**Background**

A builder of assembly machines needs a small pneumatic pick-and-place unit: two short linear slides at right angles, carrying a parallel gripper. It takes small parts from a feeder, moves them sideways and sets them in a nest. About 500 units a year are needed. This is a premium product: accuracy and compactness matter more than the lowest price.

**Goals**

- Travel 30 mm along the reach and 10 mm across it. Each end position can be shifted inward by at least 3 mm with hand tools.
- Carry a 0.3 kg workpiece in any attitude. No slide move takes longer than 0.3 s.
- End positions repeat within 0.02 mm.
- At least 50 N theoretical thrust each way on both slides at 6 bar.
- Each jaw moves 3 mm and grips with 30 N at its finger screw at 6 bar.
- At rest, the moving face that carries the gripper withstands 1,000 N pressed squarely onto it, over the middle of its guide.
- Both ends of all three motions are signalled to the controller.

**Constraints**

- The whole swept space, without tubes, cables and fingers, fits in 280 × 200 × 95 mm. Mass is at most 1.6 kg without cables.
- The machine plate has four M5 threads on a 24 × 50 mm rectangle. Two 5 mm dowels stand 50 mm apart, midway between the threads of each pair.
- Air is 6 bar nominal and 8 bar at most, through 4 mm tubes to the slides and 3 mm tubes to the gripper. Remote valves are supplied by the machine.
- Signals are 24 V DC, PNP, with M8 connectors.
- The user makes the fingers and fixes each with one M3 screw.
- The unit runs indoors, dry, behind a guard. An emergency stop dumps the air, and a dropped workpiece is then acceptable.

## Design

## What the brief loads

Thrust sets the cylinder. A 10 mm bore pushes only 47 N at 6 bar. A 12 mm bore with a 6 mm rod pushes π/4·12²·0.6 = 68 N and pulls π/4·(12² − 6²)·0.6 = 51 N. The gripper uses the same bore.

Three cases size the rest:

- **Jammed tool.** At 8 bar the cross slide's 90 N acts up to 136 mm to the side of its own cylinder: 12 N m of yaw on the cross guide. The same 90 N acts up to 145 mm from the reach guide's centre: 13 N m of pitch.
- **1,000 N on the face.** This goes through the reach slide and pushes the cross slide back onto its rear stop.
- **Stopping.** I estimate 0.64 kg moving with the reach slide and 1.2 kg with the cross slide, workpiece included.

## Which slide carries which

| Choice | Alternative | Why it loses |
|---|---|---|
| Short cross slide carries the long one | Long slide carries the short one | The long stroke moves about 1.05 kg instead of 0.64 kg, and a 50 mm wide slide goes into the nest area |
| Cylinder beside the guide | Cylinder under it | Height grows from 27 to about 31 mm, and the base screws on the guide's centre line would cross the bore |
| Caged balls | Plain guide | 0.02 mm of clearance over a 53 mm rail becomes 0.05 mm at a tool 145 mm away |
| Rubber, then metal | Rubber alone | The end position would follow air pressure and the rubber's set |

The offset cylinder costs 68 N × 17 mm = 1.2 N m of yaw, which the guide can carry.

Both slides are 50 × 27 mm in section. Only housing, table and rod differ in length or holes. The remaining made pieces are common, so most run at 1,000 a year or more.

## Guides that keep all their balls

Each guide has two rows of ten 3 mm balls between a central rail and the table's legs. Gothic-arch raceways touch each ball at 45°, so one pair of rows takes load in every direction. The cages travel half the stroke. At 30 mm they move 7.5 mm either side of centre, and the end balls still stand 1 mm inside the rail.

I allow 350 N a ball on the hardened table.

- 1,000 N on the reach guide, up to 7.5 mm off the balls' centre: (1,000/20 + 7,500·18/2,640)/sin 45° = 143 N on an end ball.
- The same push reaches the cross guide as about 10 N m of pitch and 6 N m of yaw: about 160 N on an end ball.
- The jammed tool: 12,000·18/1,320/(2·sin 45°) = 116 N on an end ball of the cross guide, and 13,000·18/2,640/sin 45° = 125 N on one of the reach guide.

The rod must not steer the table. A flanged driver therefore holds it in an oversize hole in the yoke, with 0.03 mm of end float.

## Stopping softly on metal

Each end has an M8 × 1 sleeve with a rubber buffer standing 3 mm proud. The rubber slows the table, then the sleeve's steel rim sets the position. Turning the sleeve shifts the end position, and a brass-tipped screw locks it.

I size the rubber for 0.04 J. That allows √(2·0.04/1.2) = 0.26 m/s on the cross slide and 0.35 m/s on the reach slide. Flow valves set both to 0.2 m/s, where the stops take 0.024 and 0.013 J. The air's own push over the buffer, up to 68·0.003 = 0.2 J, isn't in these sums. The throttled exhaust must hold it back: the landing speed is to be measured, and the valves closed further if needed. A hydraulic absorber would allow more speed, but 30 mm already takes only 0.15 s.

The buffer ends at an estimated 28 N, because the 51 N return stroke must still reach metal. With 8 N of seal drag and 12 N of weight, the cross slide standing upright has 3 N left.

The front sleeve pushes on a carrier below the table's end: at 8 bar 90 N × 13/4.6 = 0.25 kN, practically all on the nearer of two M3 screws, each tightened to about 3 kN.

## Turning 6.3 mm of piston into 3 mm of jaw

The gripper piston pushes a cam with two slanted slots. After 8 N of seal drag each slot gets 30 N. At a slope of 26.6° and friction of 0.15 the pin gets 30/tan 35.1° = 43 N. Tilting in the T-slot takes roughly another 12 N, leaving about 31 N at the finger screw.

The pin has 0.1 mm of play in its slot, which costs the jaw 0.1/cos 26.6° = 0.11 mm. With 6 mm of piston it would move only 2.9 mm. The collar on the piston therefore allows 6.3 mm, and the jaw moves 6.3/2 − 0.11 = 3.04 mm.

Two jaws at a friction of 0.22 hold about 13 N. The workpiece weighs 2.9 N, and a stop adds an estimated 7 N.

## Pieces, materials and processes

| Pieces | Material | Process and what it asks |
|---|---|---|
| Housings | Aluminium 6063-T6 | One extruded section for both lengths; milled, bored, silver anodised |
| Covers, gripper body | Aluminium 6063-T6 | Solid extrusions with switch slots, then milled |
| Tables | Stainless 420 | Milled, raceways induction hardened, ground |
| Rails | 100Cr6 | Milled, hardened through, ground |
| Cages | Acetal | Injection moulded; flat, with snap-in pockets |
| Yokes, bracket, tool bracket | Aluminium 6061-T6 | Milled |
| Carriers, fixed stops | Phosphor bronze | Milled, nickel plated |
| Drivers | Phosphor bronze | Turned, broached, nickel plated |
| Rods, sleeves, gripper piston | Stainless 303 | Turned; slide rods ground centreless |
| Adapter | Stainless 303 | Milled |
| Pistons, glands, gripper plug | Aluminium 6061-T6 | Turned |
| Wear rings | Acetal | Turned |
| Seal washer | Phosphor bronze | Turned |
| Buffers | Nitrile rubber | Compression moulded |
| Cam | Wear steel, 450 HB | Milled as supplied |
| Jaws | Stainless 420 | Milled |

Balls, seals, magnets, bushes, dowels, screws, valves and switches are bought.

## Air and signals

One M5 port feeds the bore through the cover. The other feeds a duct along the housing that enters the bore behind the gland. All slide ports are thus in the cover, and unused ones are plugged. The gripper has two M3 elbows.

Six magnetic switches lie in round slots. Their leads end in M8 plugs, and tie mounts on the bracket and reach table give places to tie the cables.

## Building it, and taking it off

1. Build each guide aside, with the retainer pins last, and screw its rail down through the table's access holes.
2. Insert the piston from the rear, so its seals never cross the front port. Add gland and circlip, then carrier, cover, yoke and driver.
3. Bolt the bracket to the machine, then the cross slide to the bracket through its table.
4. Fit the adapter and reach slide, then the tool bracket with its assembled gripper.

Two M4 screws in the cross slide release the whole unit from its bracket. Raceways, seals and cam get lithium grease, renewed every 2 million strokes.

## Check against the brief

| Target | Verdict |
|---|---|
| 30 and 10 mm travel, 3 mm adjustment | Met: 30 and 10 mm between metal; turned 3 mm in, the 38 mm threaded sleeves at all four ends still fill their 13 and 16.5 mm threads |
| 0.3 kg in any attitude | To be tested; 3 N margin upright; if it stops on rubber, the buffer must stand less proud |
| Move within 0.3 s | 0.15 s of travel; valve delay and cushioning to be tested |
| Repeat within 0.02 mm | To be tested; metal stops |
| 50 N thrust | Met: 68 N out, 50.9 N in |
| Jaw travel 3 mm | Not shown: 3.04 mm calculated, after the pin's play in its slot, leaves 0.04 mm for tolerances still to be added up; if they exceed it, the piston's collar must be shorter |
| Jaw force 30 N | To be tested; about 31 N calculated |
| 1,000 N on the face | To be tested; the load passes 7.4 mm below the cross table's edge, so the worse yoke M3 takes 1,000·7.4/4·0.88 = 1.6 kN, against about 3 kN preload; the stop also pries about 1,000·21.3/11.3·0.64 = 1.2 kN onto one cover M3, whose preload is still to be set |
| Ends signalled | Met at full stroke with six switches; to be tested with both cross stops set 3 mm in, where the switches stand only 4 mm apart; if both come on, each must go 2 mm outward |
| 280 × 200 × 95 mm | Met: about 252 × 175 × 83 mm swept |
| 1.6 kg | Met; estimates run from 1.28 to 1.37 kg |
| 8 bar | Met; the thinnest walls see 0.8·6.75/1.3 = 4.2 MPa at the slides' rear O-ring seat and 0.8·6/1.4 = 3.4 MPa beside the gripper's M3 threads, against a yield of about 170 MPa |
| Machine plate, tubes, M8 plugs, finger screws | Met: M5 screws on 24 × 50 mm, 5 mm dowel holes 50 mm apart between them; 4 and 3 mm fittings; six M8 plugs; one M3 thread a jaw |
| Premium cost level | Not costed |

These weak spots stay open:

- Below 6 bar, an upright cross slide may stop on rubber, short of metal. For such a supply I set its rear buffer 2.4 mm proud instead of 3, by turning the M4 pin behind it back 0.6 mm and pushing the rubber after it. The buffer then takes about 0.04·0.8² = 0.026 J, barely more than the stop's 0.024 J, and ends near 28·0.8 = 22 N. At 5 bar the return stroke has only 51·5/6 − 8 − 12 = 22 N left for it, which is no margin. There it must go to 2 mm proud (19 N, 0.018 J) and √(2·0.018/1.2) = 0.17 m/s; soft stopping and reaching metal are both to be tested.
- Fingers 23 mm longer drop the grip to about 23 N. Two hold 2·23·0.22 = 10 N, no more than weight and stop ask, so such fingers must hook round the workpiece.
- Without air the gripper lets go, the rubber pushes a table up to 2 mm off its rear stop, and an upright cross slide may sink its full 10 mm. The brief allows only the dropped workpiece, so the buyer must be asked; a refusal calls for a rod lock.
- The mounted slide covers the bracket's M5 heads, so the slide must come off first.

design.py (build123d, millimetres) builds the pieces and their assembly, and ends with product, the parts list, where each made piece names the folder of its shop programs. Its other words: bodies: what moves as one, the first standing still; joins: how the copies of a body hold; joints: a tree, each at 0 in the pose drawn; stops: copies that meet at the end of a range; loops: pins that close a linkage; couples: gears, screws, belts and cables; cables: drawn only; order: each copy with the way it comes from, and how far; show: about six seconds of the product at work; stands: false if it is held, hung or bolted down; mounted: what a wall, door or bench holds; along: threaded on before the wire is fixed; hosted: borne by the machine named in part_of; planet: wheels on a carrier; bends: pressed aside as the other moves; part_of: the larger machine; in_place: wound, tied or threaded where it sits; yearly: how many are made in a year; spec: the ratings, loads, sizes and flows of such a product; aside: pushed off its place meanwhile; drives: what moves each axis; tools: tool points with their payload. Part 1 of 3:

FILE: design.py
import math
from typing import NamedTuple

from build123d import *


# ---------------------------------------------------------------- standard sizes
PITCH = {2: 0.4, 2.5: 0.45, 3: 0.5, 4: 0.7, 5: 0.8, 8: 1}  # ISO metric; M8 is fine
CLEARANCE = {2.5: 2.9, 3: 3.4, 4: 4.5, 5: 5.5}
COUNTERBORE = {3: (5.8, 3.3), 4: (7.4, 4.3), 5: (9, 5.3)}  # across, deep: for ISO 4762 heads
CAP_HEAD = {2.5: (4.5, 2), 3: (5.5, 2.5), 4: (7, 3), 5: (8.5, 4)}  # ISO 4762: head, key
COUNTERSINK = 9.2  # for ISO 10642 M4 heads
WASHER_T, SPRING_WASHER_T = 0.8, 0.9  # ISO 7089 and DIN 127 B, M4
DRILL_POINT = 140
RUNOUT = 2.5  # pitches of core hole under a blind thread
EDGE, RING_EDGE = 0.3, 0.2  # broken edges and lead-ins
RECESS_D, RECESS_DEPTH = 7, 1.6
SLEEVE_D, SLEEVE_BORE, SLEEVE_L = RECESS_D - 0.02, 5.3, 3
DOWEL_D, SMALL_DOWEL_D, DOWEL_L = 3, 2.5, 8  # ISO 2338 m6, half in each piece: pressed into one, and a push fit (H7) in the other
DOWEL_DEPTH, DOWEL_PRESS = 4.6, 0.02
CIRCLIP_T, CIRCLIP_SLOT = 1, 1.1  # DIN 472
CIRCLIP = {13: (13.6, 3.6, 1.8, 1.5, 3.6), 12: (12.5, 3.4, 1.7, 1.5, 3.6)}  # groove, lug, back, plier hole, gap

# ---------------------------------------------------------------- both slides
# A slide's frame: X forward from the cover's rear face, Y from the guide's centre toward the stop side, Z up from the base.
WIDTH, HEIGHT = 50, 27
STOP_SIDE = 20
PORT_SIDE = STOP_SIDE - WIDTH
SLOPE_Y, SLOPE = -18, 40  # the shoulder over the cylinder
CORNER = 0.8
FLUTE_Z, FLUTE_W, FLUTE_DEPTH = 24.3, 1.4, 0.3  # the line along the stop side
SLOT_D, SLOT_MOUTH, SLOT_DEPTH = 4.3, 3.2, 2.5
SLOTS_ALONG = (4.6, 11.2)  # down the shoulder
COVER_L, HOUSING_BASE_L = 25, 55  # a housing is its stroke longer
YOKE_GAP, YOKE_T = 3.5, 10
REST = 2  # without air, the rubber pushes the table this far off its rear metal stop; there the seals' drag of 8 N holds it

# guide
TABLE_W, TABLE_Z, TABLE_WEB_Z, TABLE_CHAMFER = 28, 18.4, 22.8, 1.2
TABLE_X = 28
GAP = 0.4  # between housing and moving parts
RAIL_L, RAIL_W, RAIL_Z, RAIL_TOP = 53, 13, 15, 22.5
RAIL_HOLES, RAIL_SEAT = (10, 20, 34, 44), 17.9
RAIL_RELIEF_W, RAIL_RELIEF_Z = 5, 22  # clears the tips of screws in the table
FLOOR_Z, FLOOR_Y = RAIL_Z + 0.5, -9.4  # the extruded floor; the rail's seat and datum edge are milled into it
# Each raceway is a gothic arch: two round flanks of 0.55 ball diameters, met at 45 degrees. Balls graded in steps of 2 um set the preload.
# A ball bears 470 N at 4200 MPa, and 350 N on the table
BALL_D, BALL_Z, BALLS, BALL_PITCH = 3, 20.3, 10, 4
CAGE_GAP = 1.5
BALL_Y = (RAIL_W + CAGE_GAP) / 2
BALL_ROWS = [(side * BALL_Y, BALL_Z) for side in (-1, 1)]
TABLE_INSIDE = RAIL_W / 2 + CAGE_GAP
RACE_R, RACE_ANGLE = 0.55 * BALL_D, 45
RACE_LEAD_D, RACE_LEAD_ANGLE = 3.7, 60  # a cone where the balls roll in: the table's rear end and the rail's front end
ROLLING_R = BALL_D / 2 * math.cos(math.radians(RACE_ANGLE))
CAGE_L, CAGE_T, CAGE_H = 41, 1.2, 4.4
CAGE_POCKET = BALL_D + 0.1  # a sphere; its mouths are 0.14 smaller than the ball, which snaps in and stays
SKIRT_L, SKIRT_Z = 31.5, 16.2  # the skirt runs between the retainer pins
RETAINER_D, RETAINER_L, RETAINER_IN, RETAINER_Z = 2, 16, 2, 16.8  # ISO 8752 spring pins
RETAINER_WALL, RETAINER_TAPER, RETAINER_SLOT = 0.4, 0.45, 0.24
# Yoke and carrier each sit on two dowels and two locked M3 screws of class 12.9, at 1.8 N m (3 kN each).
# A stop's blow reaches the carrier's screws 2.8 times as large: 0.2 kN from the air, and 1.8 kN if all 0.04 J met bare metal.
END_SCREWS = [(side * 10.5, 22.4) for side in (-1, 1)]
END_DOWELS = [(side * 6.3, (TABLE_WEB_Z + HEIGHT) / 2) for side in (-1, 1)]
END_THREAD = 6.2
ACCESS_D = 8

# cylinder
BORE_D, BORE_AT = 12, (-17, 11)
ROD_D, ROD_PLAY = 6, 0.02
DUCT_D, DUCT_AT = 3.2, (-8, 5.5)
CROSS_DUCT_D, CROSS_DUCT_BACK = 2.5, 20  # behind the housing's front face; the piston goes in from the rear, so no seal ever crosses this port
PLUG_BALL_D, PLUG_SEAT_D, PLUG_SEAT_DEPTH = 4, 3.95, 4.6
GLAND_SEAT_D, GLAND_LEAD, GLAND_CLIP = 13, 0.8, 1.5
GLAND_FLANGE, GLAND_L, GLAND_BORE, GLAND_PLAY = 3, 12, 6.4, 0.06
GLAND_FLANGE_D = GLAND_SEAT_D - 0.2  # free in its seat: the pilot alone centres the gland
GLAND_DEPTH = GLAND_CLIP + CIRCLIP_SLOT + GLAND_FLANGE
GLAND_RING_Z, GLAND_RING_W, GLAND_RING_D = 2, 1.3, 10.5  # groove for an O-ring 10 x 1
BUSH_D, BUSH_L = 8, 6
ROD_SEAL_Z, ROD_SEAL_D = 7.5, 9.6
CUP_GROOVE_W, CUP_L = 3, 2.7
PISTON_X, PISTON_L, PISTON_D = 40, 18, 11.7
PISTON_GROOVES, PISTON_GROOVE_D = (8.5, 13.5), 8
PISTON_THREAD = 8
# Plastic-bonded, 0.6 T. A switch turns on at 2.4 to 2.8 mT: over the magnet it has 4 to 10 mT, and 6 mm or more from it 1.7 at most.
MAGNET = (11, 7, 3)  # outside, bore, length
WEAR_RING = (11.9, 10, 4)
GLUE_GAP = 0.06
STUD_L, STUD_RELIEF_D, STUD_RELIEF_L, STUD_LEAD = 6.5, 3, 1.5, 0.5  # M4, both ends of the rod
ROD_LEAD, ROD_EDGE = (0.35, 1), (0.1, 0.1)  # deep, long: the seal's way onto the yoke's end, and the shoulder at the piston
ROD_FLATS, ROD_FLATS_IN, ROD_FLATS_L = 4.95, 1.2, 3  # for a 5 mm spanner; they stay clear of the rod seal
SPIGOT_D, SPIGOT_L = BORE_D - 0.06, 2.5
SPIGOT_RING_D, SPIGOT_RING_DEPTH = 13.5, 1.3  # room for an O-ring 12 x 1
DUCT_RING_D, DUCT_RING_DEPTH = 6.2, 0.8  # room for an O-ring 4 x 1
COVER_SCREWS, COVER_SCREW_L, COVER_SCREW_SEAT, COVER_THREAD = [(-4.5, 11.3), (2.5, 11.3)], 25, 7, 8
COVER_DOWEL_AT = (16, 3.2)  # clocks the cover about its spigot
PORT_THREAD, PASSAGE_D = 6.5, 3  # M5 ports
SIDE_PORTS = [(8, BORE_AT), (20, DUCT_AT)]  # X, and the passage that each one meets
PLUG_L = 5

# cushions and stops
CUSHION_D, CUSHION_L, CUSHION_LEAD = 8, 38, 0.6
CUSHION_POCKET_D, CUSHION_POCKET_L, CUSHION_THREAD_END, ADJUSTING_PIN_L = 5.2, 15, 25, 8
CUSHION_BORE, CUSHION_KEY, CUSHION_KEY_L = 4.1, 4.05, 4
# 75 Shore A: pressed flush, the nose takes 0.04 J and ends at 28 N. That leaves 23 N of the return stroke's 51 for the seals and, upright, for 12 N of weight.
BUFFER_D, BUFFER_BODY_L, BUFFER_NOSE_D, BUFFER_L = 5.4, 3, 4.2, 15
BUFFER_PROUD = 3  # the adjusting pin sets it from 0 to 3.4
REAR_CUSHION_AT, FRONT_CUSHION_AT = (-2, 21.3), (12, 14)
FRONT_CUSHION_X, CUSHION_WAY = 32.5, 9  # its striking face; its way through the cover
CUSHION_ROOM = 8.6  # round a cushion's striking end
CARRIER_X, CARRIER_LEG_T, CARRIER_LEG_R, CARRIER_LEG_Z, CARRIER_ROOT_R = 20, 6, 5.4, 6, 2.2
CARRIER_BOSS_L, CARRIER_CLAMP_X = 7, 16  # the leg reaches back into the cover and has the front cushion's clamp screw there
WINDOW_X, WINDOW_R = 16.5, 2.2  # the carrier's room in the cover
CLAMP_X, CLAMP_Z, CLAMP_DEPTH, CLAMP_MOUTH_D, CLAMP_MOUTH_DEPTH = 10, 24, 21, 3.2, 10
CLAMP_TIP_D, CLAMP_TIP_L, CLAMP_BITE = 1.4, 0.7, 0.04  # the brass tip sinks into the cushion's thread
KEY_SLOT_W, KEY_SLOT_X = 2.5, CARRIER_CLAMP_X - REST  # in the base: a key reaches that screw wherever the table stands
NOTCH_L, NOTCH_H, NOTCH_R = 11, 18, 5
NOTCH_FLOOR = FRONT_CUSHION_AT[0] - CARRIER_LEG_R - GAP
STOP_FACE, STOP_STEP_Z, STOP_ROOT_R, STOP_PLAY = 5.5, 9.6, 2.2, 0.05
STOP_SCREW_Z, STOP_THREAD = 4.2, 8.2
STOP_RELIEF = (8.5, 14.5)  # clears rail and cage

# yoke
YOKE_IN, YOKE_Z, YOKE_CHAMFER = 0.5, 1, 1
DRIVER_HOLE, DRIVER_POCKET_D, DRIVER_POCKET_DEPTH = 6.5, 10, 4.5
DRIVER_D, DRIVER_HEAD_D, DRIVER_HEAD_L, DRIVER_FLOAT = 6, 9, 4, 0.03
DRIVER_KEY, DRIVER_KEY_L, DRIVER_PILOT_D, DRIVER_PILOT_L = 4.05, 2.5, 4.1, 3
YOKE_CENTRE = (-1.5, 11)  # M4, with a centring recess
YOKE_HOLES = [(y, z) for z in (6.5, 16.5) for y in (-8.5, 8.5)]  # M4


class Slide(NamedTuple):
    """What differs between the two slides."""

    stroke: float
    rail_bolts: tuple  # rail holes through which base screws go on into the mount
    floor_bolts: tuple  # base screws that sit in the housing's floor
    table_access: tuple
    table_threads: tuple
    table_recesses: tuple
    table_dowels: tuple

    @property
    def front(self):
        return COVER_L + HOUSING_BASE_L + self.stroke

    @property
    def yoke_x(self):
        return self.front + YOKE_GAP

    @property
    def rail_x(self):
        return self.front - RAIL_L

    @property
    def cage_x(self):
        """Centred on the rail at half stroke."""
        return self.rail_x + (RAIL_L - CAGE_L) / 2 - (self.stroke / 2 - REST) / 2

    @property
    def notch_x(self):
        return FRONT_CUSHION_X + self.stroke - REST - STOP_FACE

    @property
    def leg_room_end(self):
        return self.notch_x + STOP_FACE + GAP

    @property
    def key_slot_end(self):
        return KEY_SLOT_X + self.stroke

    @property
    def bolts(self):
        return [self.rail_x + x for x in self.rail_bolts]

    @property
    def rail_screws(self):
        return [self.rail_x + x for x in RAIL_HOLES if x not in self.rail_bolts]

    @property
    def screw_shifts(self):
        """For each of the rail's screws, the table's move that brings an access hole over it."""
        reach = RAIL_L - 2 * RETAINER_IN - RETAINER_D - SKIRT_L  # to each side of half stroke, until the cages meet their retainers
        middle = self.stroke / 2 - REST
        return [min((x - hole for hole in self.table_access if abs(x - hole - middle) < reach), key=abs) for x in self.rail_screws]

    @property
    def sleeves(self):
        """The two places on the base that carry centring sleeves."""
        return (self.bolts + self.rail_screws[::-1])[:2]

    @property
    def rod_l(self):
        return self.yoke_x - WASHER_T - PISTON_X - PISTON_L


ROW = [47 + 10 * k for k in range(7)]  # the main table's holes
TIE_X, TOOL_BOLTS = ROW[1], ROW[5:]
TOOL_DOWEL_AT = (sum(TOOL_BOLTS) / 2, 6)
FLOOR_BOLT_SEAT = 8
MAIN = Slide(30, RAIL_HOLES[1:2], (ROW[0],), (ROW[0], ROW[3], ROW[4]), (ROW[1], ROW[2], *TOOL_BOLTS), (ROW[2],), (TOOL_DOWEL_AT,))
CROSS = Slide(10, RAIL_HOLES[1:3], (), (57, 71), (37, 47, 87), (47,), ())

# ---------------------------------------------------------------- brackets
BRACKET_L, BRACKET_W, BRACKET_H, BRACKET_LEG, BRACKET_FLOOR = 65, 35, 35, 15, 10
BRACKET_SCREW_SPAN, BRACKET_SCREW_L, BRACKET_SCREW_OUT = 24, 35, 7
BRACKET_DOWEL_D, BRACKET_DOWEL_DEPTH, BRACKET_DOWEL_LEAD = 5, 10, 0.5  # H7, for the machine's dowels
BRACKET_X = CROSS.front - BRACKET_L / 2  # its middle, along the cross slide
BRACKET_LEGS = [side * (BRACKET_L - BRACKET_LEG) / 2 for side in (-1, 1)]
BRACKET_SCREWS = [(side * BRACKET_SCREW_SPAN / 2, y) for y in BRACKET_LEGS for side in (-1, 1)]
BRACKET_SEAT = BRACKET_H + BRACKET_SCREW_OUT - BRACKET_SCREW_L
BRACKET_THREADS = [BRACKET_X - x for x in CROSS.bolts]
ADAPTER_X, ADAPTER_W, ADAPTER_T, ADAPTER_R = (41, 106), 24, 4, 2
ADAPTER_TAIL = (15, 5)  # its rear corners are cut back so far along and across, to clear the key slot
LONG_SLEEVE_L = SLEEVE_L + ADAPTER_T
ADAPTER_SCREWS = [(MAIN.bolts[0] + YOKE_CENTRE[0] - y, YOKE_CENTRE[1] - z) for y, z in YOKE_HOLES]
TOOL_X, TOOL_W, TOOL_T, TOOL_CHAMFER, TOOL_NOSE = (89.5, 137.5), 32, 8.3, 2, 5.5
# The leg is screwed flat against the yoke, which squares the bracket and sets it lengthwise; a dowel in a slot sets it sideways.
TOOL_LEG_X, TOOL_LEG_W, TOOL_LEG_Z = (MAIN.yoke_x + YOKE_T, 131.5), 24, 3
TOOL_LEG_SCREWS = YOKE_HOLES[:2]
TOOL_SLOT_L = DOWEL_D + 1
TOOL_PAD_END, TOOL_PAD_W, TOOL_Z = MAIN.yoke_x - 1, TABLE_W - 1, HEIGHT + GAP  # only a pad lies on the table; the plate clears the housing

# ---------------------------------------------------------------- gripper
# Its frame lies like the main slide's, with X from its rear face and the origin on its axis. It is drawn open.
# It has the slides' bore, and shares their magnet, wear ring and rod bush: ring and bush take the cam's side load when one jaw meets the work first.
GRIP_L, GRIP_W, GRIP_T, GRIP_CORNER = 60, 32, 15, 0.5
GRIP_AXIS_Z = HEIGHT - GRIP_T / 2
GRIP_SLOT_Z, GRIP_SLOT_LAND = -2, (5, 0.3)  # each switch slot opens in a shallow groove: wide, deep
GRIP_SCREWS, GRIP_THREAD = [(side * 8.2, side * 3.5) for side in (-1, 1)], 6.5
GRIP_DOWELS = [(y, -z) for y, z in GRIP_SCREWS]
GRIP_BORE_L, GRIP_CLIP = 32, 1.2
# The piston's full area shuts the jaws. At 6 bar, less 8 N for the seals and with a friction of 0.15 in cam and T-slot,
# each jaw gives 31 N at its screw hole and 23 N on a finger 23 mm longer.
GRIP_STROKE, JAW_STROKE, JAW_FORCE = 6.3, 3.15, 30  # the pin's play in its slot takes 0.11 of the jaw's stroke
GRIP_PORTS, GRIP_PORT_Z, GRIP_PORT_THREAD, GRIP_PORT_D, GRIP_PORT_DEPTH = (9.5, 29.5), 3.5, 4, 1.5, 12.5  # M3
GRIP_RING_W, GRIP_RING_D, GRIP_ROD_RING_D = 2, 9.5, 8.5  # grooves for O-rings 9 x 1.5, and room for the rod's 6 x 1.5
GRIP_BUSH_X = GRIP_BORE_L + GRIP_RING_W
GRIP_PLUG_X, GRIP_PLUG_L, GRIP_PLUG_D = GRIP_CLIP + CIRCLIP_SLOT, 5, BORE_D - 0.06
GRIP_WASHER_D, GRIP_WASHER_BORE, GRIP_WASHER_T, GRIP_ROD_PLAY = BORE_D - GLUE_GAP, ROD_D + 0.3, 1.5, 0.04
GRIP_PISTON_X = GRIP_PLUG_X + GRIP_PLUG_L
GRIP_BAND, GRIP_HEAD_L, GRIP_COLLAR_D = 6.2, 5, 8  # the wear ring begins so far from the piston's rear end, with the magnet behind it
GRIP_HEAD = (GRIP_BAND + WEAR_RING[2], GRIP_BAND + WEAR_RING[2] + GRIP_HEAD_L)
GRIP_COLLAR_END = GRIP_BORE_L - GRIP_WASHER_T - GRIP_STROKE - GRIP_PISTON_X
GRIP_KEY, GRIP_KEY_L, GRIP_PILOT_D, GRIP_PILOT_L = 3.05, 2.5, 3.1, 3  # holds the piston while the cam is screwed on
GRIP_ROD_THREAD = 5
CAM_X, CAM_L, CAM_W, CAM_T = 44.5, 11.5, 20, 5
CAM_NOTCH = (3, 5)  # for the screw's head: deep, wide
CAM_SLOT, CAM_SLOT_W, CAM_OVERRUN = (10, 7), 2.6, 0.3  # X and Y of a pin with the jaws open
CAM_BACK = 3  # the slots are open in front: until the plug is in, the cam goes so far back and lets the pinned jaws slide in
CAM_POCKET_X, CAM_POCKET = CAM_X - CAM_BACK - 0.5, (21, 8, 2.1)  # its floor; long, wide, corner
TEE_X, TEE_H, TEE_W, TEE_NECK = 51.5, 5, 11, 8.4
JAW_PLAY, JAW_W, JAW_WING_L, JAW_H, JAW_FORK, JAW_FORK_H = 0.08, 11, 15.5, 13.5, 5.2, 11.3
JAW_TAB_T, JAW_L, JAW_HOLE_X, JAW_OPEN = 4, 20.5, 17, 3.35  # shut, the jaws let a switch slide out at the nose, between their wings
JAW_WINGS, JAW_WING_H, JAW_NECK = TEE_W - JAW_PLAY, TEE_H - JAW_PLAY, TEE_NECK - 0.2
# A jaw is pinned on the bench. The pin slips through the upper prong and is tight only in the one on the anvil, so no force crosses the fork.
JAW_PIN_D, JAW_PIN_L, JAW_PIN_SLIP = 2.5, 10, 0.02
JAW_PIN_AT = (CAM_X + CAM_SLOT[0] - TEE_X, CAM_SLOT[1] - JAW_OPEN)

# ---------------------------------------------------------------- bought fittings
VALVE_D, VALVE_L, VALVE_HEX, VALVE_HEX_L, VALVE_BRANCH_Z, VALVE_REACH, VALVE_COLLAR_D = 9, 13.5, 7, 5, 9.3, 20, 10
VALVE_THREAD, ELBOW_THREAD = 4, 3
ELBOW_D, ELBOW_L, ELBOW_HEX, ELBOW_HEX_L, ELBOW_BRANCH_Z, ELBOW_REACH, ELBOW_COLLAR_D = 5.6, 8, 5.5, 1.8, 5, 9.5, 7
COLLAR_T, COLLAR_STEM_L, COLLAR_STEM_WALL, COLLAR_BARB = 1.8, 3, 0.4, (0.3, 0.8)  # barb: high, long
SWITCH_L, SWITCH_D, SWITCH_RIB, SWITCH_LED_X, SWITCH_LED_L, SWITCH_SCREW_X = 22, 4.2, 3.1, 11.5, 2, 20
SWITCH_X = PISTON_X + MAGNET[2] / 2 - REST - SWITCH_L / 2  # over the magnet of the retracted piston
GRIP_SWITCH_X = [GRIP_PISTON_X + GRIP_BAND - MAGNET[2] / 2 - SWITCH_L / 2 + travel for travel in (0, GRIP_STROKE)]  # over its magnet: open, shut
MOUNT_L, MOUNT_W, MOUNT_H, MOUNT_BASE, MOUNT_TUNNEL = 15, 10, 6.5, 1.5, (5.2, 2.4, 4.8)  # tunnel: wide, floor, roof
MOUNT_Z = 21.5  # on the bracket's legs
TIE_T, COIL_TIE_AT = 1, (163, 69, 6.5)
LEAD_D, CABLE_D = 2, 4.5
M8_D, M8_PLUG_L, M8_SOCKET_L, M8_THREAD_L = 9.5, 20, 32, 6

UP, DOWN = (Align.CENTER, Align.CENTER, Align.MIN), (Align.CENTER, Align.CENTER, Align.MAX)
WAYS = {"+X": (1, 0, 0), "-X": (-1, 0, 0), "+Y": (0, 1, 0), "-Y": (0, -1, 0), "+Z": (0, 0, 1), "-Z": (0, 0, -1)}


# ================================================================ features
def on(way, x, y, z):
    """A place whose z axis points that way: out of the face, for a hole or a screw."""
    return Location(Plane((x, y, z), z_dir=WAYS[way]))


def core(d):
    return round(d - PITCH[d], 2)


def point_l(d):
    return d / 2 / math.tan(math.radians(DRILL_POINT / 2))


def bore(d, depth, lead=0):
    """A flat-bottomed or through hole at each current place, with a lead-in."""
    Cylinder(d / 2, depth, align=DOWN, mode=Mode.SUBTRACT)
    if lead:
        Cone(d / 2, d / 2 + lead, lead, align=DOWN, mode=Mode.SUBTRACT)


def drill(d, depth, lead=0):
    """A blind hole that ends in the drill's point."""
    bore(d, depth, lead)
    with Locations((0, 0, -depth)):
        Cone(0, d / 2, point_l(d), align=DOWN, mode=Mode.SUBTRACT)


def tap(d, depth):
    """A blind thread with its core hole."""
    drill(core(d), depth + RUNOUT * PITCH[d])
    bore(d, depth)


def counterbore(d, through, deep=None):
    bore(CLEARANCE[d], through)
    bore(COUNTERBORE[d][0], deep or COUNTERBORE[d][1])


def recess():
    bore(RECESS_D, RECESS_DEPTH, EDGE)


def dowel_hole(d):
    drill(d, DOWEL_DEPTH, RING_EDGE)


def socket(key, depth):
    """A hexagon socket at each current place."""
    add(Solid.extrude(Face(Wire.make_polygon([Vector(key / math.sqrt(3), 0).rotate(Axis.Z, 60 * k) for k in range(6)])), (0, 0, -depth)), mode=Mode.SUBTRACT)


def end_edges(part, axis):
    """The outer edges of a prism's two ends."""
    ends = part.faces().sort_by(axis)
    return ends[0].outer_wire().edges() + ends[-1].outer_wire().edges()


def corners(sketch, *points):
    return [sketch.vertices().sort_by_distance((*p, 0))[0] for p in points]


def turned(profile):
    """A solid of revolution about z through (radius, z) points."""
    with BuildPart() as part:
        with BuildSketch(Plane.XZ):
            with BuildLine():
                Polyline(*profile, close=True)
            make_face()
        revolve(axis=Axis.Z)
    return part.part


def make_ring(outside, inside, length, edge=RING_EDGE):
    with BuildPart() as ring:
        Cylinder(outside / 2, length, align=UP)
        chamfer(ring.edges().filter_by(GeomType.CIRCLE), edge)
        Hole(inside / 2)
    return ring.part


# ================================================================ sections of the slides, in (Y, Z)
def on_shoulder(along, depth=0):
    """A point so far down the shoulder and so deep under it."""
    c, s = math.cos(math.radians(SLOPE)), math.sin(math.radians(SLOPE))
    return SLOPE_Y - along * c + depth * s, HEIGHT - along * s - depth * c


SHOULDER_END = on_shoulder((SLOPE_Y - PORT_SIDE) / math.cos(math.radians(SLOPE)))


def envelope():
    with BuildSketch() as section:
        Polygon((PORT_SIDE, 0), (STOP_SIDE, 0), (STOP_SIDE, HEIGHT), (SLOPE_Y, HEIGHT), SHOULDER_END, align=None)
        fillet(section.vertices(), CORNER)
    return section.sketch


def c_slot():
    """About its centre, open toward +y."""
    with BuildSketch() as slot:
        Circle(SLOT_D / 2)
        Rectangle(SLOT_MOUTH, SLOT_DEPTH + 1, align=(Align.CENTER, Align.MIN))
    return slot.sketch


def grooves():
    """The two switch slots and the flute, which run through housing and cover."""
    slot, radius = c_slot(), (FLUTE_W**2 / 4 + FLUTE_DEPTH**2) / (2 * FLUTE_DEPTH)
    with BuildSketch() as cuts:
        with Locations(*[Location((*on_shoulder(along, SLOT_DEPTH), 0), SLOPE) for along in SLOTS_ALONG]):
            add(slot)
        with Locations((STOP_SIDE - FLUTE_DEPTH + radius, FLUTE_Z)):
            Circle(radius)
    return cuts.sketch


def carrier_boss(grow=0):
    y, z = FRONT_CUSHION_AT
    with BuildSketch() as boss:
        SlotCenterPoint((y, (z + CARRIER_LEG_Z + CARRIER_LEG_R) / 2), (y, z), 2 * (CARRIER_LEG_R + grow))
    return boss.sketch


def carrier_leg(grow=0):
    """The leg that hangs from the carrier and holds the front cushion."""
    (y, z), boss = FRONT_CUSHION_AT, carrier_boss(grow)
    with BuildSketch() as leg:
        add(boss)
        Polygon((y - CARRIER_LEG_R - grow, z), (TABLE_W / 2 + grow, z), (TABLE_W / 2 + grow, BALL_Z), (y - CARRIER_LEG_R - grow, BALL_Z), align=None)
    return leg.sketch


def key_slot(end):
    """In (X, Y), under the way of the carrier's clamp screw."""
    with BuildSketch() as slot:
        with Locations(((KEY_SLOT_X + end) / 2, FRONT_CUSHION_AT[0])):
            SlotCenterToCenter(end - KEY_SLOT_X, KEY_SLOT_W)
    return slot.sketch


def table_outline(grow=0, top=HEIGHT):
    half, low = TABLE_W / 2 + grow, TABLE_Z - grow
    with BuildSketch() as outline:
        Polygon((-half, low), (half, low), (half, top), (-half, top), align=None)
        chamfer(outline.vertices().group_by(Axis.Y)[0], TABLE_CHAMFER + grow / 2)
    return outline.sketch


def channel():
    """The housing's room for table and rail."""
    table, half = table_outline(GAP, HEIGHT + 1), TABLE_W / 2 + GAP
    with BuildSketch() as room:
        add(table)
        Polygon((FLOOR_Y, FLOOR_Z), (half, FLOOR_Z), (half, BALL_Z), (FLOOR_Y, BALL_Z), align=None)
    return room.sketch


def window(top=HEIGHT + 5):
    """The cover's room for the carrier, with corners that a cutter leaves."""
    leg, half, low = carrier_leg(GAP), TABLE_W / 2 + GAP, TABLE_Z - GAP
    with BuildSketch() as room:
        Polygon((-half, low), (half, low), (half, top), (-half, top), align=None)
        add(leg)
        fillet(corners(room, (-half, low)), WINDOW_R)
        fillet(corners(room, (NOTCH_FLOOR, low)), CARRIER_ROOT_R - GAP)
        with Locations(REAR_CUSHION_AT):
            Circle(CUSHION_ROOM / 2)
    return room.sketch


def flank_centre(toward, up):
    """The centre of a flank from its ball's centre, in (Y, Z): toward is the raceway's side of the ball, up is 1 for the upper flank."""
    offset, angle = RACE_R - BALL_D / 2, math.radians(RACE_ANGLE)
    return -toward * offset * math.cos(angle), -up * offset * math.sin(angle)


def raceways(outward):
    """Two gothic arches, outside the ball rows (1, the table's) or between them (-1, the rail's)."""
    with BuildSketch() as arches:
        for up, mode in ((1, Mode.ADD), (-1, Mode.INTERSECT)):
            with Locations(Vector(BALL_Y, BALL_Z) + Vector(flank_centre(outward, up))):
                Circle(RACE_R, mode=mode)
        mirror(about=Plane.YZ)
    return arches.sketch


def race_leads(way, x):
    """The lead-ins of both raceways in that end face."""
    with Locations(*[on(way, x, *at) for at in BALL_ROWS]):
        Cone(0, RACE_LEAD_D / 2, RACE_LEAD_D / 2 / math.tan(math.radians(RACE_LEAD_ANGLE / 2)), align=DOWN, mode=Mode.SUBTRACT)


def carrier_outline():
    table, leg = table_outline(), carrier_leg()
    with BuildSketch() as outline:
        add(table)
        add(leg)
        fillet(corners(outline, (FRONT_CUSHION_AT[0] - CARRIER_LEG_R, TABLE_Z)), CARRIER_ROOT_R)
    return outline.sketch


def yoke_outline():
    near, far = STOP_SIDE - YOKE_IN, PORT_SIDE + YOKE_IN
    with BuildSketch() as outline:
        Polygon((far, YOKE_Z), (near, YOKE_Z), (near, HEIGHT), (SLOPE_Y + YOKE_IN, HEIGHT), (far, SHOULDER_END[1]), align=None)
        chamfer(corners(outline, (near, HEIGHT)), YOKE_CHAMFER)
        fillet(corners(outline, (far, YOKE_Z), (near, YOKE_Z), (SLOPE_Y + YOKE_IN, HEIGHT), (far, SHOULDER_END[1])), 0.5)
    return outline.sketch


def notch_outline(low=0):
    """In (X, Z), from the notch's rear edge."""
    with BuildSketch() as outline:
        Polygon((0, low), (NOTCH_L, low), (NOTCH_L, NOTCH_H), (0, NOTCH_H), align=None)
        fillet(outline.vertices().group_by(Axis.Y)[-1], NOTCH_R)
    return outline.sketch


def stop_outline():
    """In (X, Z): an L that fills the notch but for the cushion's way."""
    rear, front, top = STOP_PLAY, NOTCH_L - STOP_PLAY, NOTCH_H - STOP_PLAY
    face = STOP_FACE - 0.2  # the spot face cleans it up
    with BuildSketch() as outline:
        Polygon((rear, 0), (front, 0), (front, top), (face, top), (face, STOP_STEP_Z), (rear, STOP_STEP_Z), align=None)
        fillet(corners(outline, (front, top)), NOTCH_R)
        fillet(corners(outline, (face, STOP_STEP_Z)), STOP_ROOT_R)
    return outline.sketch


# ================================================================ pieces of the slides
def make_housing(slide):
    length = slide.front - COVER_L
    outside, cuts, notch, leg, slot = envelope(), grooves() + channel(), notch_outline(-1), carrier_leg(GAP), key_slot(slide.key_slot_end)
    with BuildPart() as housing:
        extrude(Plane.YZ.offset(COVER_L) * outside, length)
        chamfer(end_edges(housing, Axis.X), EDGE)
        extrude(Plane.YZ.offset(COVER_L) * cuts, length, dir=WAYS["+X"], mode=Mode.SUBTRACT)
        extrude(Plane.YZ.offset(COVER_L) * leg, slide.leg_room_end - COVER_L, dir=WAYS["+X"], mode=Mode.SUBTRACT)  # room for the carrier's leg
        if slide.key_slot_end > COVER_L:
            extrude(slot, CARRIER_LEG_Z, mode=Mode.SUBTRACT)
        with Locations((COVER_L, -RAIL_W / 2, RAIL_Z)):  # the rail's seat
            Box(length, RAIL_W + 1, 1, align=Align.MIN, mode=Mode.SUBTRACT)
        with Locations(on("+X", slide.front, *BORE_AT)):  # cylinder, gland seat and circlip groove
            bore(BORE_D, length)
            bore(GLAND_SEAT_D, GLAND_DEPTH, GLAND_LEAD)
            with Locations((0, 0, -GLAND_CLIP)):
                bore(CIRCLIP[GLAND_SEAT_D][0], CIRCLIP_SLOT)
            with Locations((0, 0, -GLAND_DEPTH)):  # lead-in for the gland's O-ring
                bore(BORE_D, RING_EDGE, RING_EDGE)
        with Locations(on("-X", COVER_L, *BORE_AT)):
            bore(SPIGOT_RING_D, SPIGOT_RING_DEPTH)
            with Locations((0, 0, -SPIGOT_RING_DEPTH)):  # lead-in for the piston's seals
                bore(BORE_D, EDGE, EDGE)
        with Locations(on("-X", COVER_L, *COVER_DOWEL_AT)):
            dowel_hole(DOWEL_D - DOWEL_PRESS)
        with Locations(on("+X", slide.front, *DUCT_AT)):  # return air runs along the duct and across into the bore
            bore(DUCT_D, length)
            drill(PLUG_SEAT_D, PLUG_SEAT_DEPTH)
        with Locations(on("-Y", slide.front - CROSS_DUCT_BACK, PORT_SIDE, DUCT_AT[1])):
            drill(CROSS_DUCT_D, DUCT_AT[0] - PORT_SIDE)
            drill(PLUG_SEAT_D, PLUG_SEAT_DEPTH)
        with Locations(*[on("-X", COVER_L, *at) for at in COVER_SCREWS]):
            tap(3, COVER_THREAD)
        extrude(Plane((slide.notch_x, STOP_SIDE, 0), WAYS["+X"], WAYS["-Y"]) * notch, STOP_SIDE - NOTCH_FLOOR, mode=Mode.SUBTRACT)
        with Locations(on("+Y", slide.notch_x + NOTCH_L / 2, NOTCH_FLOOR, STOP_SCREW_Z)):
            tap(4, STOP_THREAD)
        with Locations(*[(x, 0, RAIL_Z) for x in slide.rail_screws]):  # through, so that they serve the base too
            bore(4, RAIL_Z)
        with Locations(*[(x, 0, RAIL_Z) for x in slide.bolts]):
            bore(CLEARANCE[4], RAIL_Z)
        for x in slide.floor_bolts:
            with Locations((x, 0, RAIL_Z)):
                counterbore(4, RAIL_Z, RAIL_Z - FLOOR_BOLT_SEAT)
        with Locations(*[on("-Z", x, 0, 0) for x in slide.sleeves]):
            recess()
    return housing.part


def make_main_housing():
    return make_housing(MAIN)


def make_cross_housing():
    return make_housing(CROSS)


def make_cover():
    outside, cuts, room, boss, slot = envelope(), grooves(), window(), carrier_boss(GAP), key_slot(COVER_L)
    with BuildPart() as cover:
        extrude(Plane.YZ * outside, COVER_L)
        chamfer(end_edges(cover, Axis.X), EDGE)
        extrude(Plane.YZ * cuts, COVER_L, dir=WAYS["+X"], mode=Mode.SUBTRACT)
        extrude(Plane.YZ.offset(WINDOW_X) * room, COVER_L - WINDOW_X, dir=WAYS["+X"], mode=Mode.SUBTRACT)
        with Locations(on("+X", COVER_L, *BORE_AT)):
            Cylinder(SPIGOT_D / 2, SPIGOT_L, align=UP)
        chamfer(cover.faces().sort_by(Axis.X)[-1].edges(), EDGE)
        with Locations(on("+X", COVER_L, *DUCT_AT)):
            bore(DUCT_RING_D, DUCT_RING_DEPTH)
        with Locations(*[on("-X", 0, *at) for at in (BORE_AT, DUCT_AT)]):  # rear ports
            bore(PASSAGE_D, COVER_L + SPIGOT_L)
            tap(5, PORT_THREAD)
        for x, (y, z) in SIDE_PORTS:
            with Locations(on("-Y", x, PORT_SIDE, z)):
                drill(CROSS_DUCT_D, y - PORT_SIDE)
                tap(5, PORT_THREAD)
        with Locations(*[on("-X", 0, *at) for at in COVER_SCREWS]):
            counterbore(3, COVER_L, COVER_SCREW_SEAT)
        with Locations(on("-X", 0, *REAR_CUSHION_AT)):  # M8 x 1
            bore(CUSHION_D, WINDOW_X)
        with Locations(on("-X", 0, *FRONT_CUSHION_AT)):
            bore(CUSHION_WAY, WINDOW_X)
        extrude(Plane.YZ.offset(WINDOW_X) * boss, CARRIER_BOSS_L, dir=WAYS["-X"], mode=Mode.SUBTRACT)  # room for the carrier's boss
        with Locations(on("+X", COVER_L, *COVER_DOWEL_AT)):
            dowel_hole(DOWEL_D)
        with Locations(on("+Y", CLAMP_X, STOP_SIDE, CLAMP_Z)):  # the rear cushion's clamp screw
            tap(3, CLAMP_DEPTH)
            bore(CLAMP_MOUTH_D, CLAMP_MOUTH_DEPTH)
        extrude(slot, CARRIER_LEG_Z, mode=Mode.SUBTRACT)
    return cover.part


def table_ends(slide, points):
    return [on(way, x, *at) for way, x in (("-X", TABLE_X), ("+X", slide.yoke_x)) for at in points]


def make_table(slide):
    length = slide.yoke_x - TABLE_X
    outline, arches = table_outline(), raceways(1)
    with BuildPart() as table:
        extrude(Plane.YZ.offset(TABLE_X) * outline, length)
        chamfer(table.faces().sort_by(Axis.Z)[-1].edges(), EDGE)
        with Locations((TABLE_X, -TABLE_INSIDE, TABLE_Z)):
            Box(length, 2 * TABLE_INSIDE, TABLE_WEB_Z - TABLE_Z, align=Align.MIN, mode=Mode.SUBTRACT)
        extrude(Plane.YZ.offset(TABLE_X) * arches, length, dir=WAYS["+X"], mode=Mode.SUBTRACT)
        race_leads("-X", TABLE_X)
        for d, places in ((ACCESS_D, slide.table_access), (4, slide.table_threads)):
            with Locations(*[(x, 0, HEIGHT) for x in places]):
                bore(d, HEIGHT - TABLE_WEB_Z)
        for at in slide.table_dowels:
            with Locations((*at, HEIGHT)):
                bore(DOWEL_D - DOWEL_PRESS, HEIGHT - TABLE_WEB_Z, RING_EDGE)
        with Locations(*[(x, 0, HEIGHT) for x in slide.table_recesses]):
            recess()
        with Locations(*table_ends(slide, END_SCREWS)):
            tap(3, END_THREAD)
        with Locations(*table_ends(slide, END_DOWELS)):
            dowel_hole(SMALL_DOWEL_D - DOWEL_PRESS)
    return table.part


def make_main_table():
    return make_table(MAIN)


def make_cross_table():
    return make_table(CROSS)


def make_rail():
    arches = raceways(-1)
    with BuildPart() as rail:
        with Locations((0, -RAIL_W / 2, RAIL_Z)):
            Box(RAIL_L, RAIL_W, RAIL_TOP - RAIL_Z, align=Align.MIN)
        extrude(Plane.YZ * arches, RAIL_L, dir=WAYS["+X"], mode=Mode.SUBTRACT)
        race_leads("+X", RAIL_L)
        with Locations((0, -RAIL_RELIEF_W / 2, RAIL_RELIEF_Z)):
            Box(RAIL_L, RAIL_RELIEF_W, RAIL_TOP - RAIL_RELIEF_Z, align=Align.MIN, mode=Mode.SUBTRACT)
        with Locations(*[(x, 0, RAIL_TOP) for x in RAIL_HOLES]):
            counterbore(4, RAIL_TOP - RAIL_Z, RAIL_TOP - RAIL_SEAT)
        with Locations(*[on("+Y", x, RAIL_W / 2, RETAINER_Z) for x in (RETAINER_IN, RAIL_L - RETAINER_IN)]):
            bore(RETAINER_D, RAIL_W)
    return rail.part


BALL_XS = [CAGE_L / 2 + (k - (BALLS - 1) / 2) * BALL_PITCH for k in range(BALLS)]


def make_cage():
    """A strip about z = 0, with its balls on the x axis."""
    with BuildPart() as cage:
        with BuildSketch():
            with Locations((CAGE_L / 2, 0)):
                RectangleRounded(CAGE_L, CAGE_H, 0.5)
            with Locations((CAGE_L / 2, (SKIRT_Z - BALL_Z) / 2)):
                RectangleRounded(SKIRT_L, BALL_Z - SKIRT_Z, 0.5)
        extrude(amount=CAGE_T / 2, both=True)
        with Locations(*[(x, 0) for x in BALL_XS]):
            Sphere(CAGE_POCKET / 2, mode=Mode.SUBTRACT)
    return cage.part


def make_carrier():
    """Closes the table's rear end: the rear cushion strikes it, and it holds the front cushion."""
    outline, boss = carrier_outline(), carrier_boss()
    with BuildPart() as carrier:
        extrude(Plane.YZ.offset(CARRIER_X) * outline, TABLE_X - CARRIER_X)
        with Locations((CARRIER_X + CARRIER_LEG_T, 0, TABLE_Z)):  # the leg is set back to clear the fixed stop
            Box(TABLE_X, WIDTH, HEIGHT, align=(Align.MIN, Align.CENTER, Align.MAX), mode=Mode.SUBTRACT)
        extrude(Plane.YZ.offset(CARRIER_X) * boss, CARRIER_BOSS_L, dir=WAYS["-X"])
        with Locations(on("-X", CARRIER_X - CARRIER_BOSS_L, *FRONT_CUSHION_AT)):  # M8 x 1
            bore(CUSHION_D, CARRIER_BOSS_L + CARRIER_LEG_T)
        with Locations(*[on("-X", CARRIER_X, *at) for at in END_SCREWS]):
            counterbore(3, TABLE_X - CARRIER_X)
        with Locations(*[on("+X", TABLE_X, *at) for at in END_DOWELS]):
            bore(SMALL_DOWEL_D, TABLE_X - CARRIER_X, RING_EDGE)
        with Locations(on("-Z", CARRIER_CLAMP_X, FRONT_CUSHION_AT[0], CARRIER_LEG_Z)):  # clamp screw
            bore(3, FRONT_CUSHION_AT[1] - CARRIER_LEG_Z)
    return carrier.part


def make_fixed_stop():
    outline = stop_outline()
    with BuildPart() as stop:
        extrude(Plane.XZ.offset(-STOP_SIDE) * outline, STOP_SIDE - NOTCH_FLOOR)
        with Locations((0, *STOP_RELIEF)):
            Box(NOTCH_L, STOP_SIDE, NOTCH_H, align=(Align.MIN, Align.MAX, Align.MIN), mode=Mode.SUBTRACT)
        with Locations(on("-X", 0, *FRONT_CUSHION_AT)):  # the face that the cushion strikes
            bore(CUSHION_ROOM, STOP_FACE)
        with Locations(on("+Y", NOTCH_L / 2, STOP_SIDE, STOP_SCREW_Z)):
            counterbore(4, STOP_SIDE - NOTCH_FLOOR)
    return stop.part


def make_yoke():
    outline = yoke_outline()
    with BuildPart() as yoke:
        extrude(Plane.YZ * outline, YOKE_T)
        chamfer(end_edges(yoke, Axis.X), EDGE)
        with Locations(*[on("+X", YOKE_T, *at) for at in END_SCREWS]):
            counterbore(3, YOKE_T)
        with Locations(*[on("-X", 0, *at) for at in END_DOWELS]):
            bore(SMALL_DOWEL_D, YOKE_T, RING_EDGE)
        with Locations(on("+X", YOKE_T, *BORE_AT)):
            bore(DRIVER_HOLE, YOKE_T)
            bore(DRIVER_POCKET_D, DRIVER_POCKET_DEPTH)
        with Locations(*[on("+X", YOKE_T, *at) for at in (YOKE_CENTRE, *YOKE_HOLES)]):
            bore(4, YOKE_T)
        with Locations(on("+X", YOKE_T, *YOKE_CENTRE)):
            recess()
    return yoke.part


DRIVER_NECK_L = YOKE_T - DRIVER_POCKET_DEPTH + DRIVER_FLOAT


def make_driver():
    """A sleeve nut on the rod. It is a little longer and thinner than its hole in the yoke, so the rod floats."""
    with BuildPart() as driver:
        Cylinder(DRIVER_D / 2, DRIVER_NECK_L, align=UP)
        with Locations((0, 0, DRIVER_NECK_L)):
            Cylinder(DRIVER_HEAD_D / 2, DRIVER_HEAD_L, align=UP)
        chamfer(end_edges(driver, Axis.Z), EDGE)
        Hole(4 / 2)
        with Locations((0, 0, DRIVER_NECK_L + DRIVER_HEAD_L)):
            bore(DRIVER_PILOT_D, DRIVER_PILOT_L)
            socket(DRIVER_KEY, DRIVER_KEY_L)
    return driver.part


def make_rod(slide):
    r, neck, lead = (ROD_D - ROD_PLAY) / 2, STUD_RELIEF_D / 2, STUD_LEAD
    stud = [(neck, 0), (neck, -STUD_RELIEF_L), (2, -STUD_RELIEF_L), (2, lead - STUD_L), (2 - lead, -STUD_L), (0, -STUD_L)]
    rear, front = ([(r, long), (r - deep, 0), *stud] for deep, long in (ROD_EDGE, ROD_LEAD))
    with BuildPart() as rod:
        add(turned(rear[::-1] + [(radius, slide.rod_l - z) for radius, z in front]))
        with Locations(*[(0, side * (ROD_FLATS + ROD_D) / 2, slide.rod_l - ROD_FLATS_IN) for side in (-1, 1)]):
            Box(ROD_D, ROD_D, ROD_FLATS_L, align=DOWN, mode=Mode.SUBTRACT)
    return rod.part


def make_main_rod():
    return make_rod(MAIN)


def make_cross_rod():
    return make_rod(CROSS)


def make_piston():
    with BuildPart() as piston:
        Cylinder((MAGNET[1] - GLUE_GAP) / 2, MAGNET[2], align=UP)
        with Locations((0, 0, MAGNET[2])):
            Cylinder((WEAR_RING[1] - GLUE_GAP) / 2, WEAR_RING[2], align=UP)
        with Locations((0, 0, PISTON_L)):
            Cylinder(PISTON_D / 2, PISTON_L - MAGNET[2] - WEAR_RING[2], align=DOWN)
        chamfer(end_edges(piston, Axis.Z), EDGE)
        with BuildSketch(Plane.XZ):
            with Locations(*[(PISTON_GROOVE_D / 2, z) for z in PISTON_GROOVES]):
                Rectangle(PISTON_D, CUP_GROOVE_W, align=Align.MIN)
        revolve(axis=Axis.Z, mode=Mode.SUBTRACT)
        with Locations((0, 0, PISTON_L)):
            tap(4, PISTON_THREAD)
    return piston.part


def make_wear_ring():
    return make_ring(*WEAR_RING)


def make_gland():
    with BuildPart() as gland:
        Cylinder((BORE_D - GLAND_PLAY) / 2, GLAND_L, align=UP)
        chamfer(gland.edges().filter_by(GeomType.CIRCLE).sort_by(Axis.Z)[0], EDGE)
        with Locations((0, 0, GLAND_L)):
            Cylinder(GLAND_FLANGE_D / 2, GLAND_FLANGE, align=DOWN)
        with BuildSketch(Plane.XZ):
            with Locations((GLAND_RING_D / 2, GLAND_RING_Z)):
                Rectangle(BORE_D, GLAND_RING_W, align=Align.MIN)
        revolve(axis=Axis.Z, mode=Mode.SUBTRACT)
        with Locations(on("-Z", 0, 0, 0)):
            bore(GLAND_BORE, GLAND_L)
            bore(BUSH_D, BUSH_L, EDGE)
            with Locations((0, 0, -ROD_SEAL_Z)):
                bore(ROD_SEAL_D, CUP_GROOVE_W)
    return gland.part


def make_cushion_sleeve():
    """M8 x 1 over its whole length; the striking face lies on z = 0."""
    with BuildPart() as sleeve:
        Cylinder(CUSHION_D / 2, CUSHION_L, align=DOWN)
        chamfer(sleeve.edges().filter_by(GeomType.CIRCLE), CUSHION_LEAD)
        bore(CUSHION_POCKET_D, CUSHION_POCKET_L)
        bore(4, CUSHION_THREAD_END)  # for the adjusting pin
        with Locations(on("-Z", 0, 0, -CUSHION_L)):
            bore(CUSHION_BORE, CUSHION_L - CUSHION_THREAD_END)
        with Locations((0, 0, CUSHION_KEY_L - CUSHION_L)):
            socket(CUSHION_KEY, CUSHION_KEY_L)
    return sleeve.part


def make_buffer():
    with BuildPart() as buffer:
        Cylinder(BUFFER_D / 2, BUFFER_BODY_L, align=UP)
        Cylinder(BUFFER_NOSE_D / 2, BUFFER_L, align=UP)
        fillet(buffer.faces().sort_by(Axis.Z)[-1].edges(), 0.6)
    return buffer.part


def make_centring_sleeve():
    return make_ring(SLEEVE_D, SLEEVE_BORE, SLEEVE_L, EDGE)


def make_long_sleeve():
    """Goes through the adapter, and centres the main slide on the cross slide's yoke."""
    return make_ring(SLEEVE_D, SLEEVE_BORE, LONG_SLEEVE_L, EDGE)


# ================================================================ brackets
def make_bracket():
    """The U that hangs the unit in its machine; z = 0 lies on the cross slide's base."""
    with BuildPart() as bracket:
        Box(BRACKET_W, BRACKET_L, BRACKET_H, align=UP)
        with Locations((0, 0, BRACKET_FLOOR)):
            Box(BRACKET_W, BRACKET_L - 2 * BRACKET_LEG, BRACKET_H, align=UP, mode=Mode.SUBTRACT)
        chamfer(bracket.edges().group_by(Axis.Z)[-1], EDGE)
        with Locations(*[on("-Z", *at, 0) for at in BRACKET_SCREWS]):  # the slide traps these screws' heads
            counterbore(5, BRACKET_H, BRACKET_SEAT)
        with Locations(*[(0, y, BRACKET_H) for y in BRACKET_LEGS]):
            drill(BRACKET_DOWEL_D, BRACKET_DOWEL_DEPTH, BRACKET_DOWEL_LEAD)
        with Locations(*[on("-Z", 0, y, 0) for y in BRACKET_THREADS]):
            bore(4, BRACKET_FLOOR)
            recess()
    return bracket.part


def adapter_outline():
    (rear, front), (along, across), half = ADAPTER_X, ADAPTER_TAIL, ADAPTER_W / 2
    side = [(rear, half - across), (rear + along, half), (front, half)]
    with BuildSketch() as outline:
        Polygon(*[(x, -y) for x, y in side], *side[::-1], align=None)
        fillet(outline.vertices(), ADAPTER_R)
    return outline.sketch

def make_adapter():
    """Between the cross slide's yoke and the main slide's base, in the main slide's frame."""
    outline = adapter_outline()
    with BuildPart() as adapter:
        extrude(outline, -ADAPTER_T)
        with Locations(*ADAPTER_SCREWS):
            bore(CLEARANCE[4], ADAPTER_T, (COUNTERSINK - CLEARANCE[4]) / 2)
        with Locations(*[(x, 0) for x in MAIN.floor_bolts]):
            bore(4, ADAPTER_T)
        with Locations(on("-Z", MAIN.sleeves[0], 0, -ADAPTER_T)):
            bore(RECESS_D, ADAPTER_T, EDGE)
        with Locations((MAIN.sleeves[1], 0)):
            recess()
    return adapter.part


def tool_plate_outline():
    with BuildSketch() as outline:
        with Locations((sum(TOOL_X) / 2, 0)):
            Rectangle(TOOL_X[1] - TOOL_X[0], TOOL_W)
        chamfer(outline.vertices().group_by(Axis.X)[0], TOOL_CHAMFER)
    return outline.sketch


def tool_pad():
    with BuildSketch() as pad:
        with Locations(((TOOL_X[0] + TOOL_PAD_END) / 2, 0)):
            Rectangle(TOOL_PAD_END - TOOL_X[0], TOOL_PAD_W)
    return pad.sketch


def tool_slot():
    with BuildSketch() as slot:
        with Locations(TOOL_DOWEL_AT):
            SlotOverall(TOOL_SLOT_L, DOWEL_D)
    return slot.sketch


def make_tool_bracket():
    """A plate on the main table and a leg against the yoke; the gripper sits on two dowels in the leg, under the nose."""
    outline, pad, slot = tool_plate_outline(), tool_pad(), tool_slot()
    (rear, front), top = TOOL_LEG_X, HEIGHT + TOOL_T
    with BuildPart() as bracket:
        extrude(Plane.XY.offset(TOOL_Z) * outline, top - TOOL_Z)
        with BuildSketch(Plane.XZ):
            for x, size in zip(TOOL_X, (TOOL_CHAMFER, TOOL_NOSE)):
                with Locations((x, top)):
                    RegularPolygon(size, 4)
        extrude(amount=TOOL_W, both=True, mode=Mode.SUBTRACT)
        extrude(Plane.XY.offset(HEIGHT) * pad, GAP)
        with Locations((rear, -TOOL_LEG_W / 2, TOOL_LEG_Z)):
            Box(front - rear, TOOL_LEG_W, TOOL_Z - TOOL_LEG_Z, align=Align.MIN)
        with Locations(*[(x, 0, top) for x in TOOL_BOLTS]):
            bore(CLEARANCE[4], TOOL_T)
        extrude(Plane.XY.offset(HEIGHT) * slot, DOWEL_DEPTH, mode=Mode.SUBTRACT)
        with Locations(*[on("+X", front, *at) for at in TOOL_LEG_SCREWS]):
            bore(CLEARANCE[4], front - rear)
        with Locations(*[on("-X", rear, y, GRIP_AXIS_Z + z) for y, z in GRIP_SCREWS]):
            counterbore(3, front - rear)
        with Locations(*[on("+X", front, y, GRIP_AXIS_Z + z) for y, z in GRIP_DOWELS]):
            dowel_hole(SMALL_DOWEL_D - DOWEL_PRESS)
    return bracket.part


# ================================================================ gripper
def gripper_section():
    slot = c_slot()
    with BuildSketch() as section:
        RectangleRounded(GRIP_W, GRIP_T, GRIP_CORNER)
        with Locations(*[Location((side * (GRIP_W / 2 - SLOT_DEPTH), GRIP_SLOT_Z, 0), -90 * side) for side in (-1, 1)]):
            add(slot, mode=Mode.SUBTRACT)
        with Locations(*[(side * GRIP_W / 2, GRIP_SLOT_Z) for side in (-1, 1)]):
            Rectangle(2 * GRIP_SLOT_LAND[1], GRIP_SLOT_LAND[0], mode=Mode.SUBTRACT)
    return section.sketch


def make_gripper_body():
    section = gripper_section()
    along = (Align.MIN, Align.CENTER, Align.CENTER)
    with BuildPart() as body:
        extrude(Plane.YZ * section, GRIP_L)
        with Locations(on("-X", 0, 0, 0)):  # cylinder, rod seal and the bush's seat
            bore(BORE_D, GRIP_BORE_L, EDGE)
            bore(GRIP_ROD_RING_D, GRIP_BUSH_X)
            bore(BUSH_D, GRIP_BUSH_X + BUSH_L)
            bore(GLAND_BORE, CAM_POCKET_X)
            with Locations((0, 0, -GRIP_CLIP)):
                bore(CIRCLIP[BORE_D][0], CIRCLIP_SLOT)
        with Locations(*[on("-X", 0, *at) for at in GRIP_SCREWS]):
            tap(3, GRIP_THREAD)
        with Locations(*[on("-X", 0, *at) for at in GRIP_DOWELS]):
            dowel_hole(SMALL_DOWEL_D)
        with Locations(*[on("-Y", x, -GRIP_W / 2, GRIP_PORT_Z) for x in GRIP_PORTS]):
            drill(GRIP_PORT_D, GRIP_PORT_DEPTH)
            tap(3, GRIP_PORT_THREAD)
        with Locations((TEE_X, 0, 0)):  # the jaws' T-slot
            Box(TEE_H, GRIP_W, TEE_W, align=along, mode=Mode.SUBTRACT)
            Box(GRIP_L - TEE_X, GRIP_W, TEE_NECK, align=along, mode=Mode.SUBTRACT)
        with BuildSketch(Plane.YZ.offset(CAM_POCKET_X)):
            RectangleRounded(*CAM_POCKET)
        extrude(amount=TEE_X - CAM_POCKET_X, mode=Mode.SUBTRACT)
    return body.part


def make_gripper_piston():
    length = CAM_X - GRIP_PISTON_X
    with BuildPart() as piston:
        Cylinder((MAGNET[1] - GLUE_GAP) / 2, GRIP_BAND, align=UP)
        with Locations((0, 0, GRIP_BAND)):
            Cylinder((WEAR_RING[1] - GLUE_GAP) / 2, WEAR_RING[2], align=UP)
        with Locations((0, 0, GRIP_HEAD[0])):
            Cylinder(PISTON_D / 2, GRIP_HEAD_L, align=UP)
            Cylinder(GRIP_COLLAR_D / 2, GRIP_COLLAR_END - GRIP_HEAD[0], align=UP)
            Cylinder((ROD_D - GRIP_ROD_PLAY) / 2, length - GRIP_HEAD[0], align=UP)
        chamfer(end_edges(piston, Axis.Z), EDGE)
        with BuildSketch(Plane.XZ):
            with Locations((GRIP_RING_D / 2, sum(GRIP_HEAD) / 2)):
                Rectangle(BORE_D, GRIP_RING_W, align=(Align.MIN, Align.CENTER))
        revolve(axis=Axis.Z, mode=Mode.SUBTRACT)
        with Locations((0, 0, length)):
            tap(2.5, GRIP_ROD_THREAD)
        with Locations(on("-Z", 0, 0, 0)):
            bore(GRIP_PILOT_D, GRIP_PILOT_L)
        with Locations((0, 0, GRIP_KEY_L)):
            socket(GRIP_KEY, GRIP_KEY_L)
    return piston.part


def make_gripper_plug():
    with BuildPart() as plug:
        Cylinder(GRIP_PLUG_D / 2, GRIP_PLUG_L, align=UP)
        chamfer(plug.faces().sort_by(Axis.Z)[-1].edges(), EDGE)
        with BuildSketch(Plane.XZ):
            with Locations((GRIP_RING_D / 2, GRIP_PLUG_L / 2)):
                Rectangle(BORE_D, GRIP_RING_W, align=(Align.MIN, Align.CENTER))
        revolve(axis=Axis.Z, mode=Mode.SUBTRACT)
    return plug.part


def make_seal_washer():
    return make_ring(GRIP_WASHER_D, GRIP_WASHER_BORE, GRIP_WASHER_T)


def cam_slots():
    """Pushed out by its stroke, the cam moves each pin in by the jaw's stroke. The slots run on out of its front."""
    with BuildSketch() as slots:
        with Locations(CAM_SLOT):
            SlotCenterToCenter(2 * (math.hypot(GRIP_STROKE, JAW_STROKE) + CAM_OVERRUN), CAM_SLOT_W, math.degrees(math.atan2(JAW_STROKE, GRIP_STROKE)))
        mirror(about=Plane.XZ)
    return slots.sketch


def cam_outline():
    with BuildSketch() as outline:
        with Locations((CAM_L / 2, 0)):
            RectangleRounded(CAM_L, CAM_W, 0.5)
    return outline.sketch


def make_cam():
    outline, slots = cam_outline(), cam_slots()
    with BuildPart() as cam:
        extrude(outline, CAM_T / 2, both=True)
        chamfer(end_edges(cam, Axis.Z), EDGE)
        extrude(slots, CAM_T / 2, both=True, mode=Mode.SUBTRACT)
        with Locations((CAM_L, 0, 0)):
            Box(*CAM_NOTCH, CAM_T, align=(Align.MAX, Align.CENTER, Align.CENTER), mode=Mode.SUBTRACT)
        with Locations(on("+X", CAM_L, 0, 0)):
            bore(CLEARANCE[2.5], CAM_L)
    return cam.part


def jaw_wings():
    """In (Y, Z), with a lead-in at each corner."""
    with BuildSketch() as outline:
        with Locations((JAW_WING_L / 2, 0)):
            Rectangle(JAW_WING_L, JAW_WINGS)
        chamfer(outline.vertices(), EDGE)
    return outline.sketch
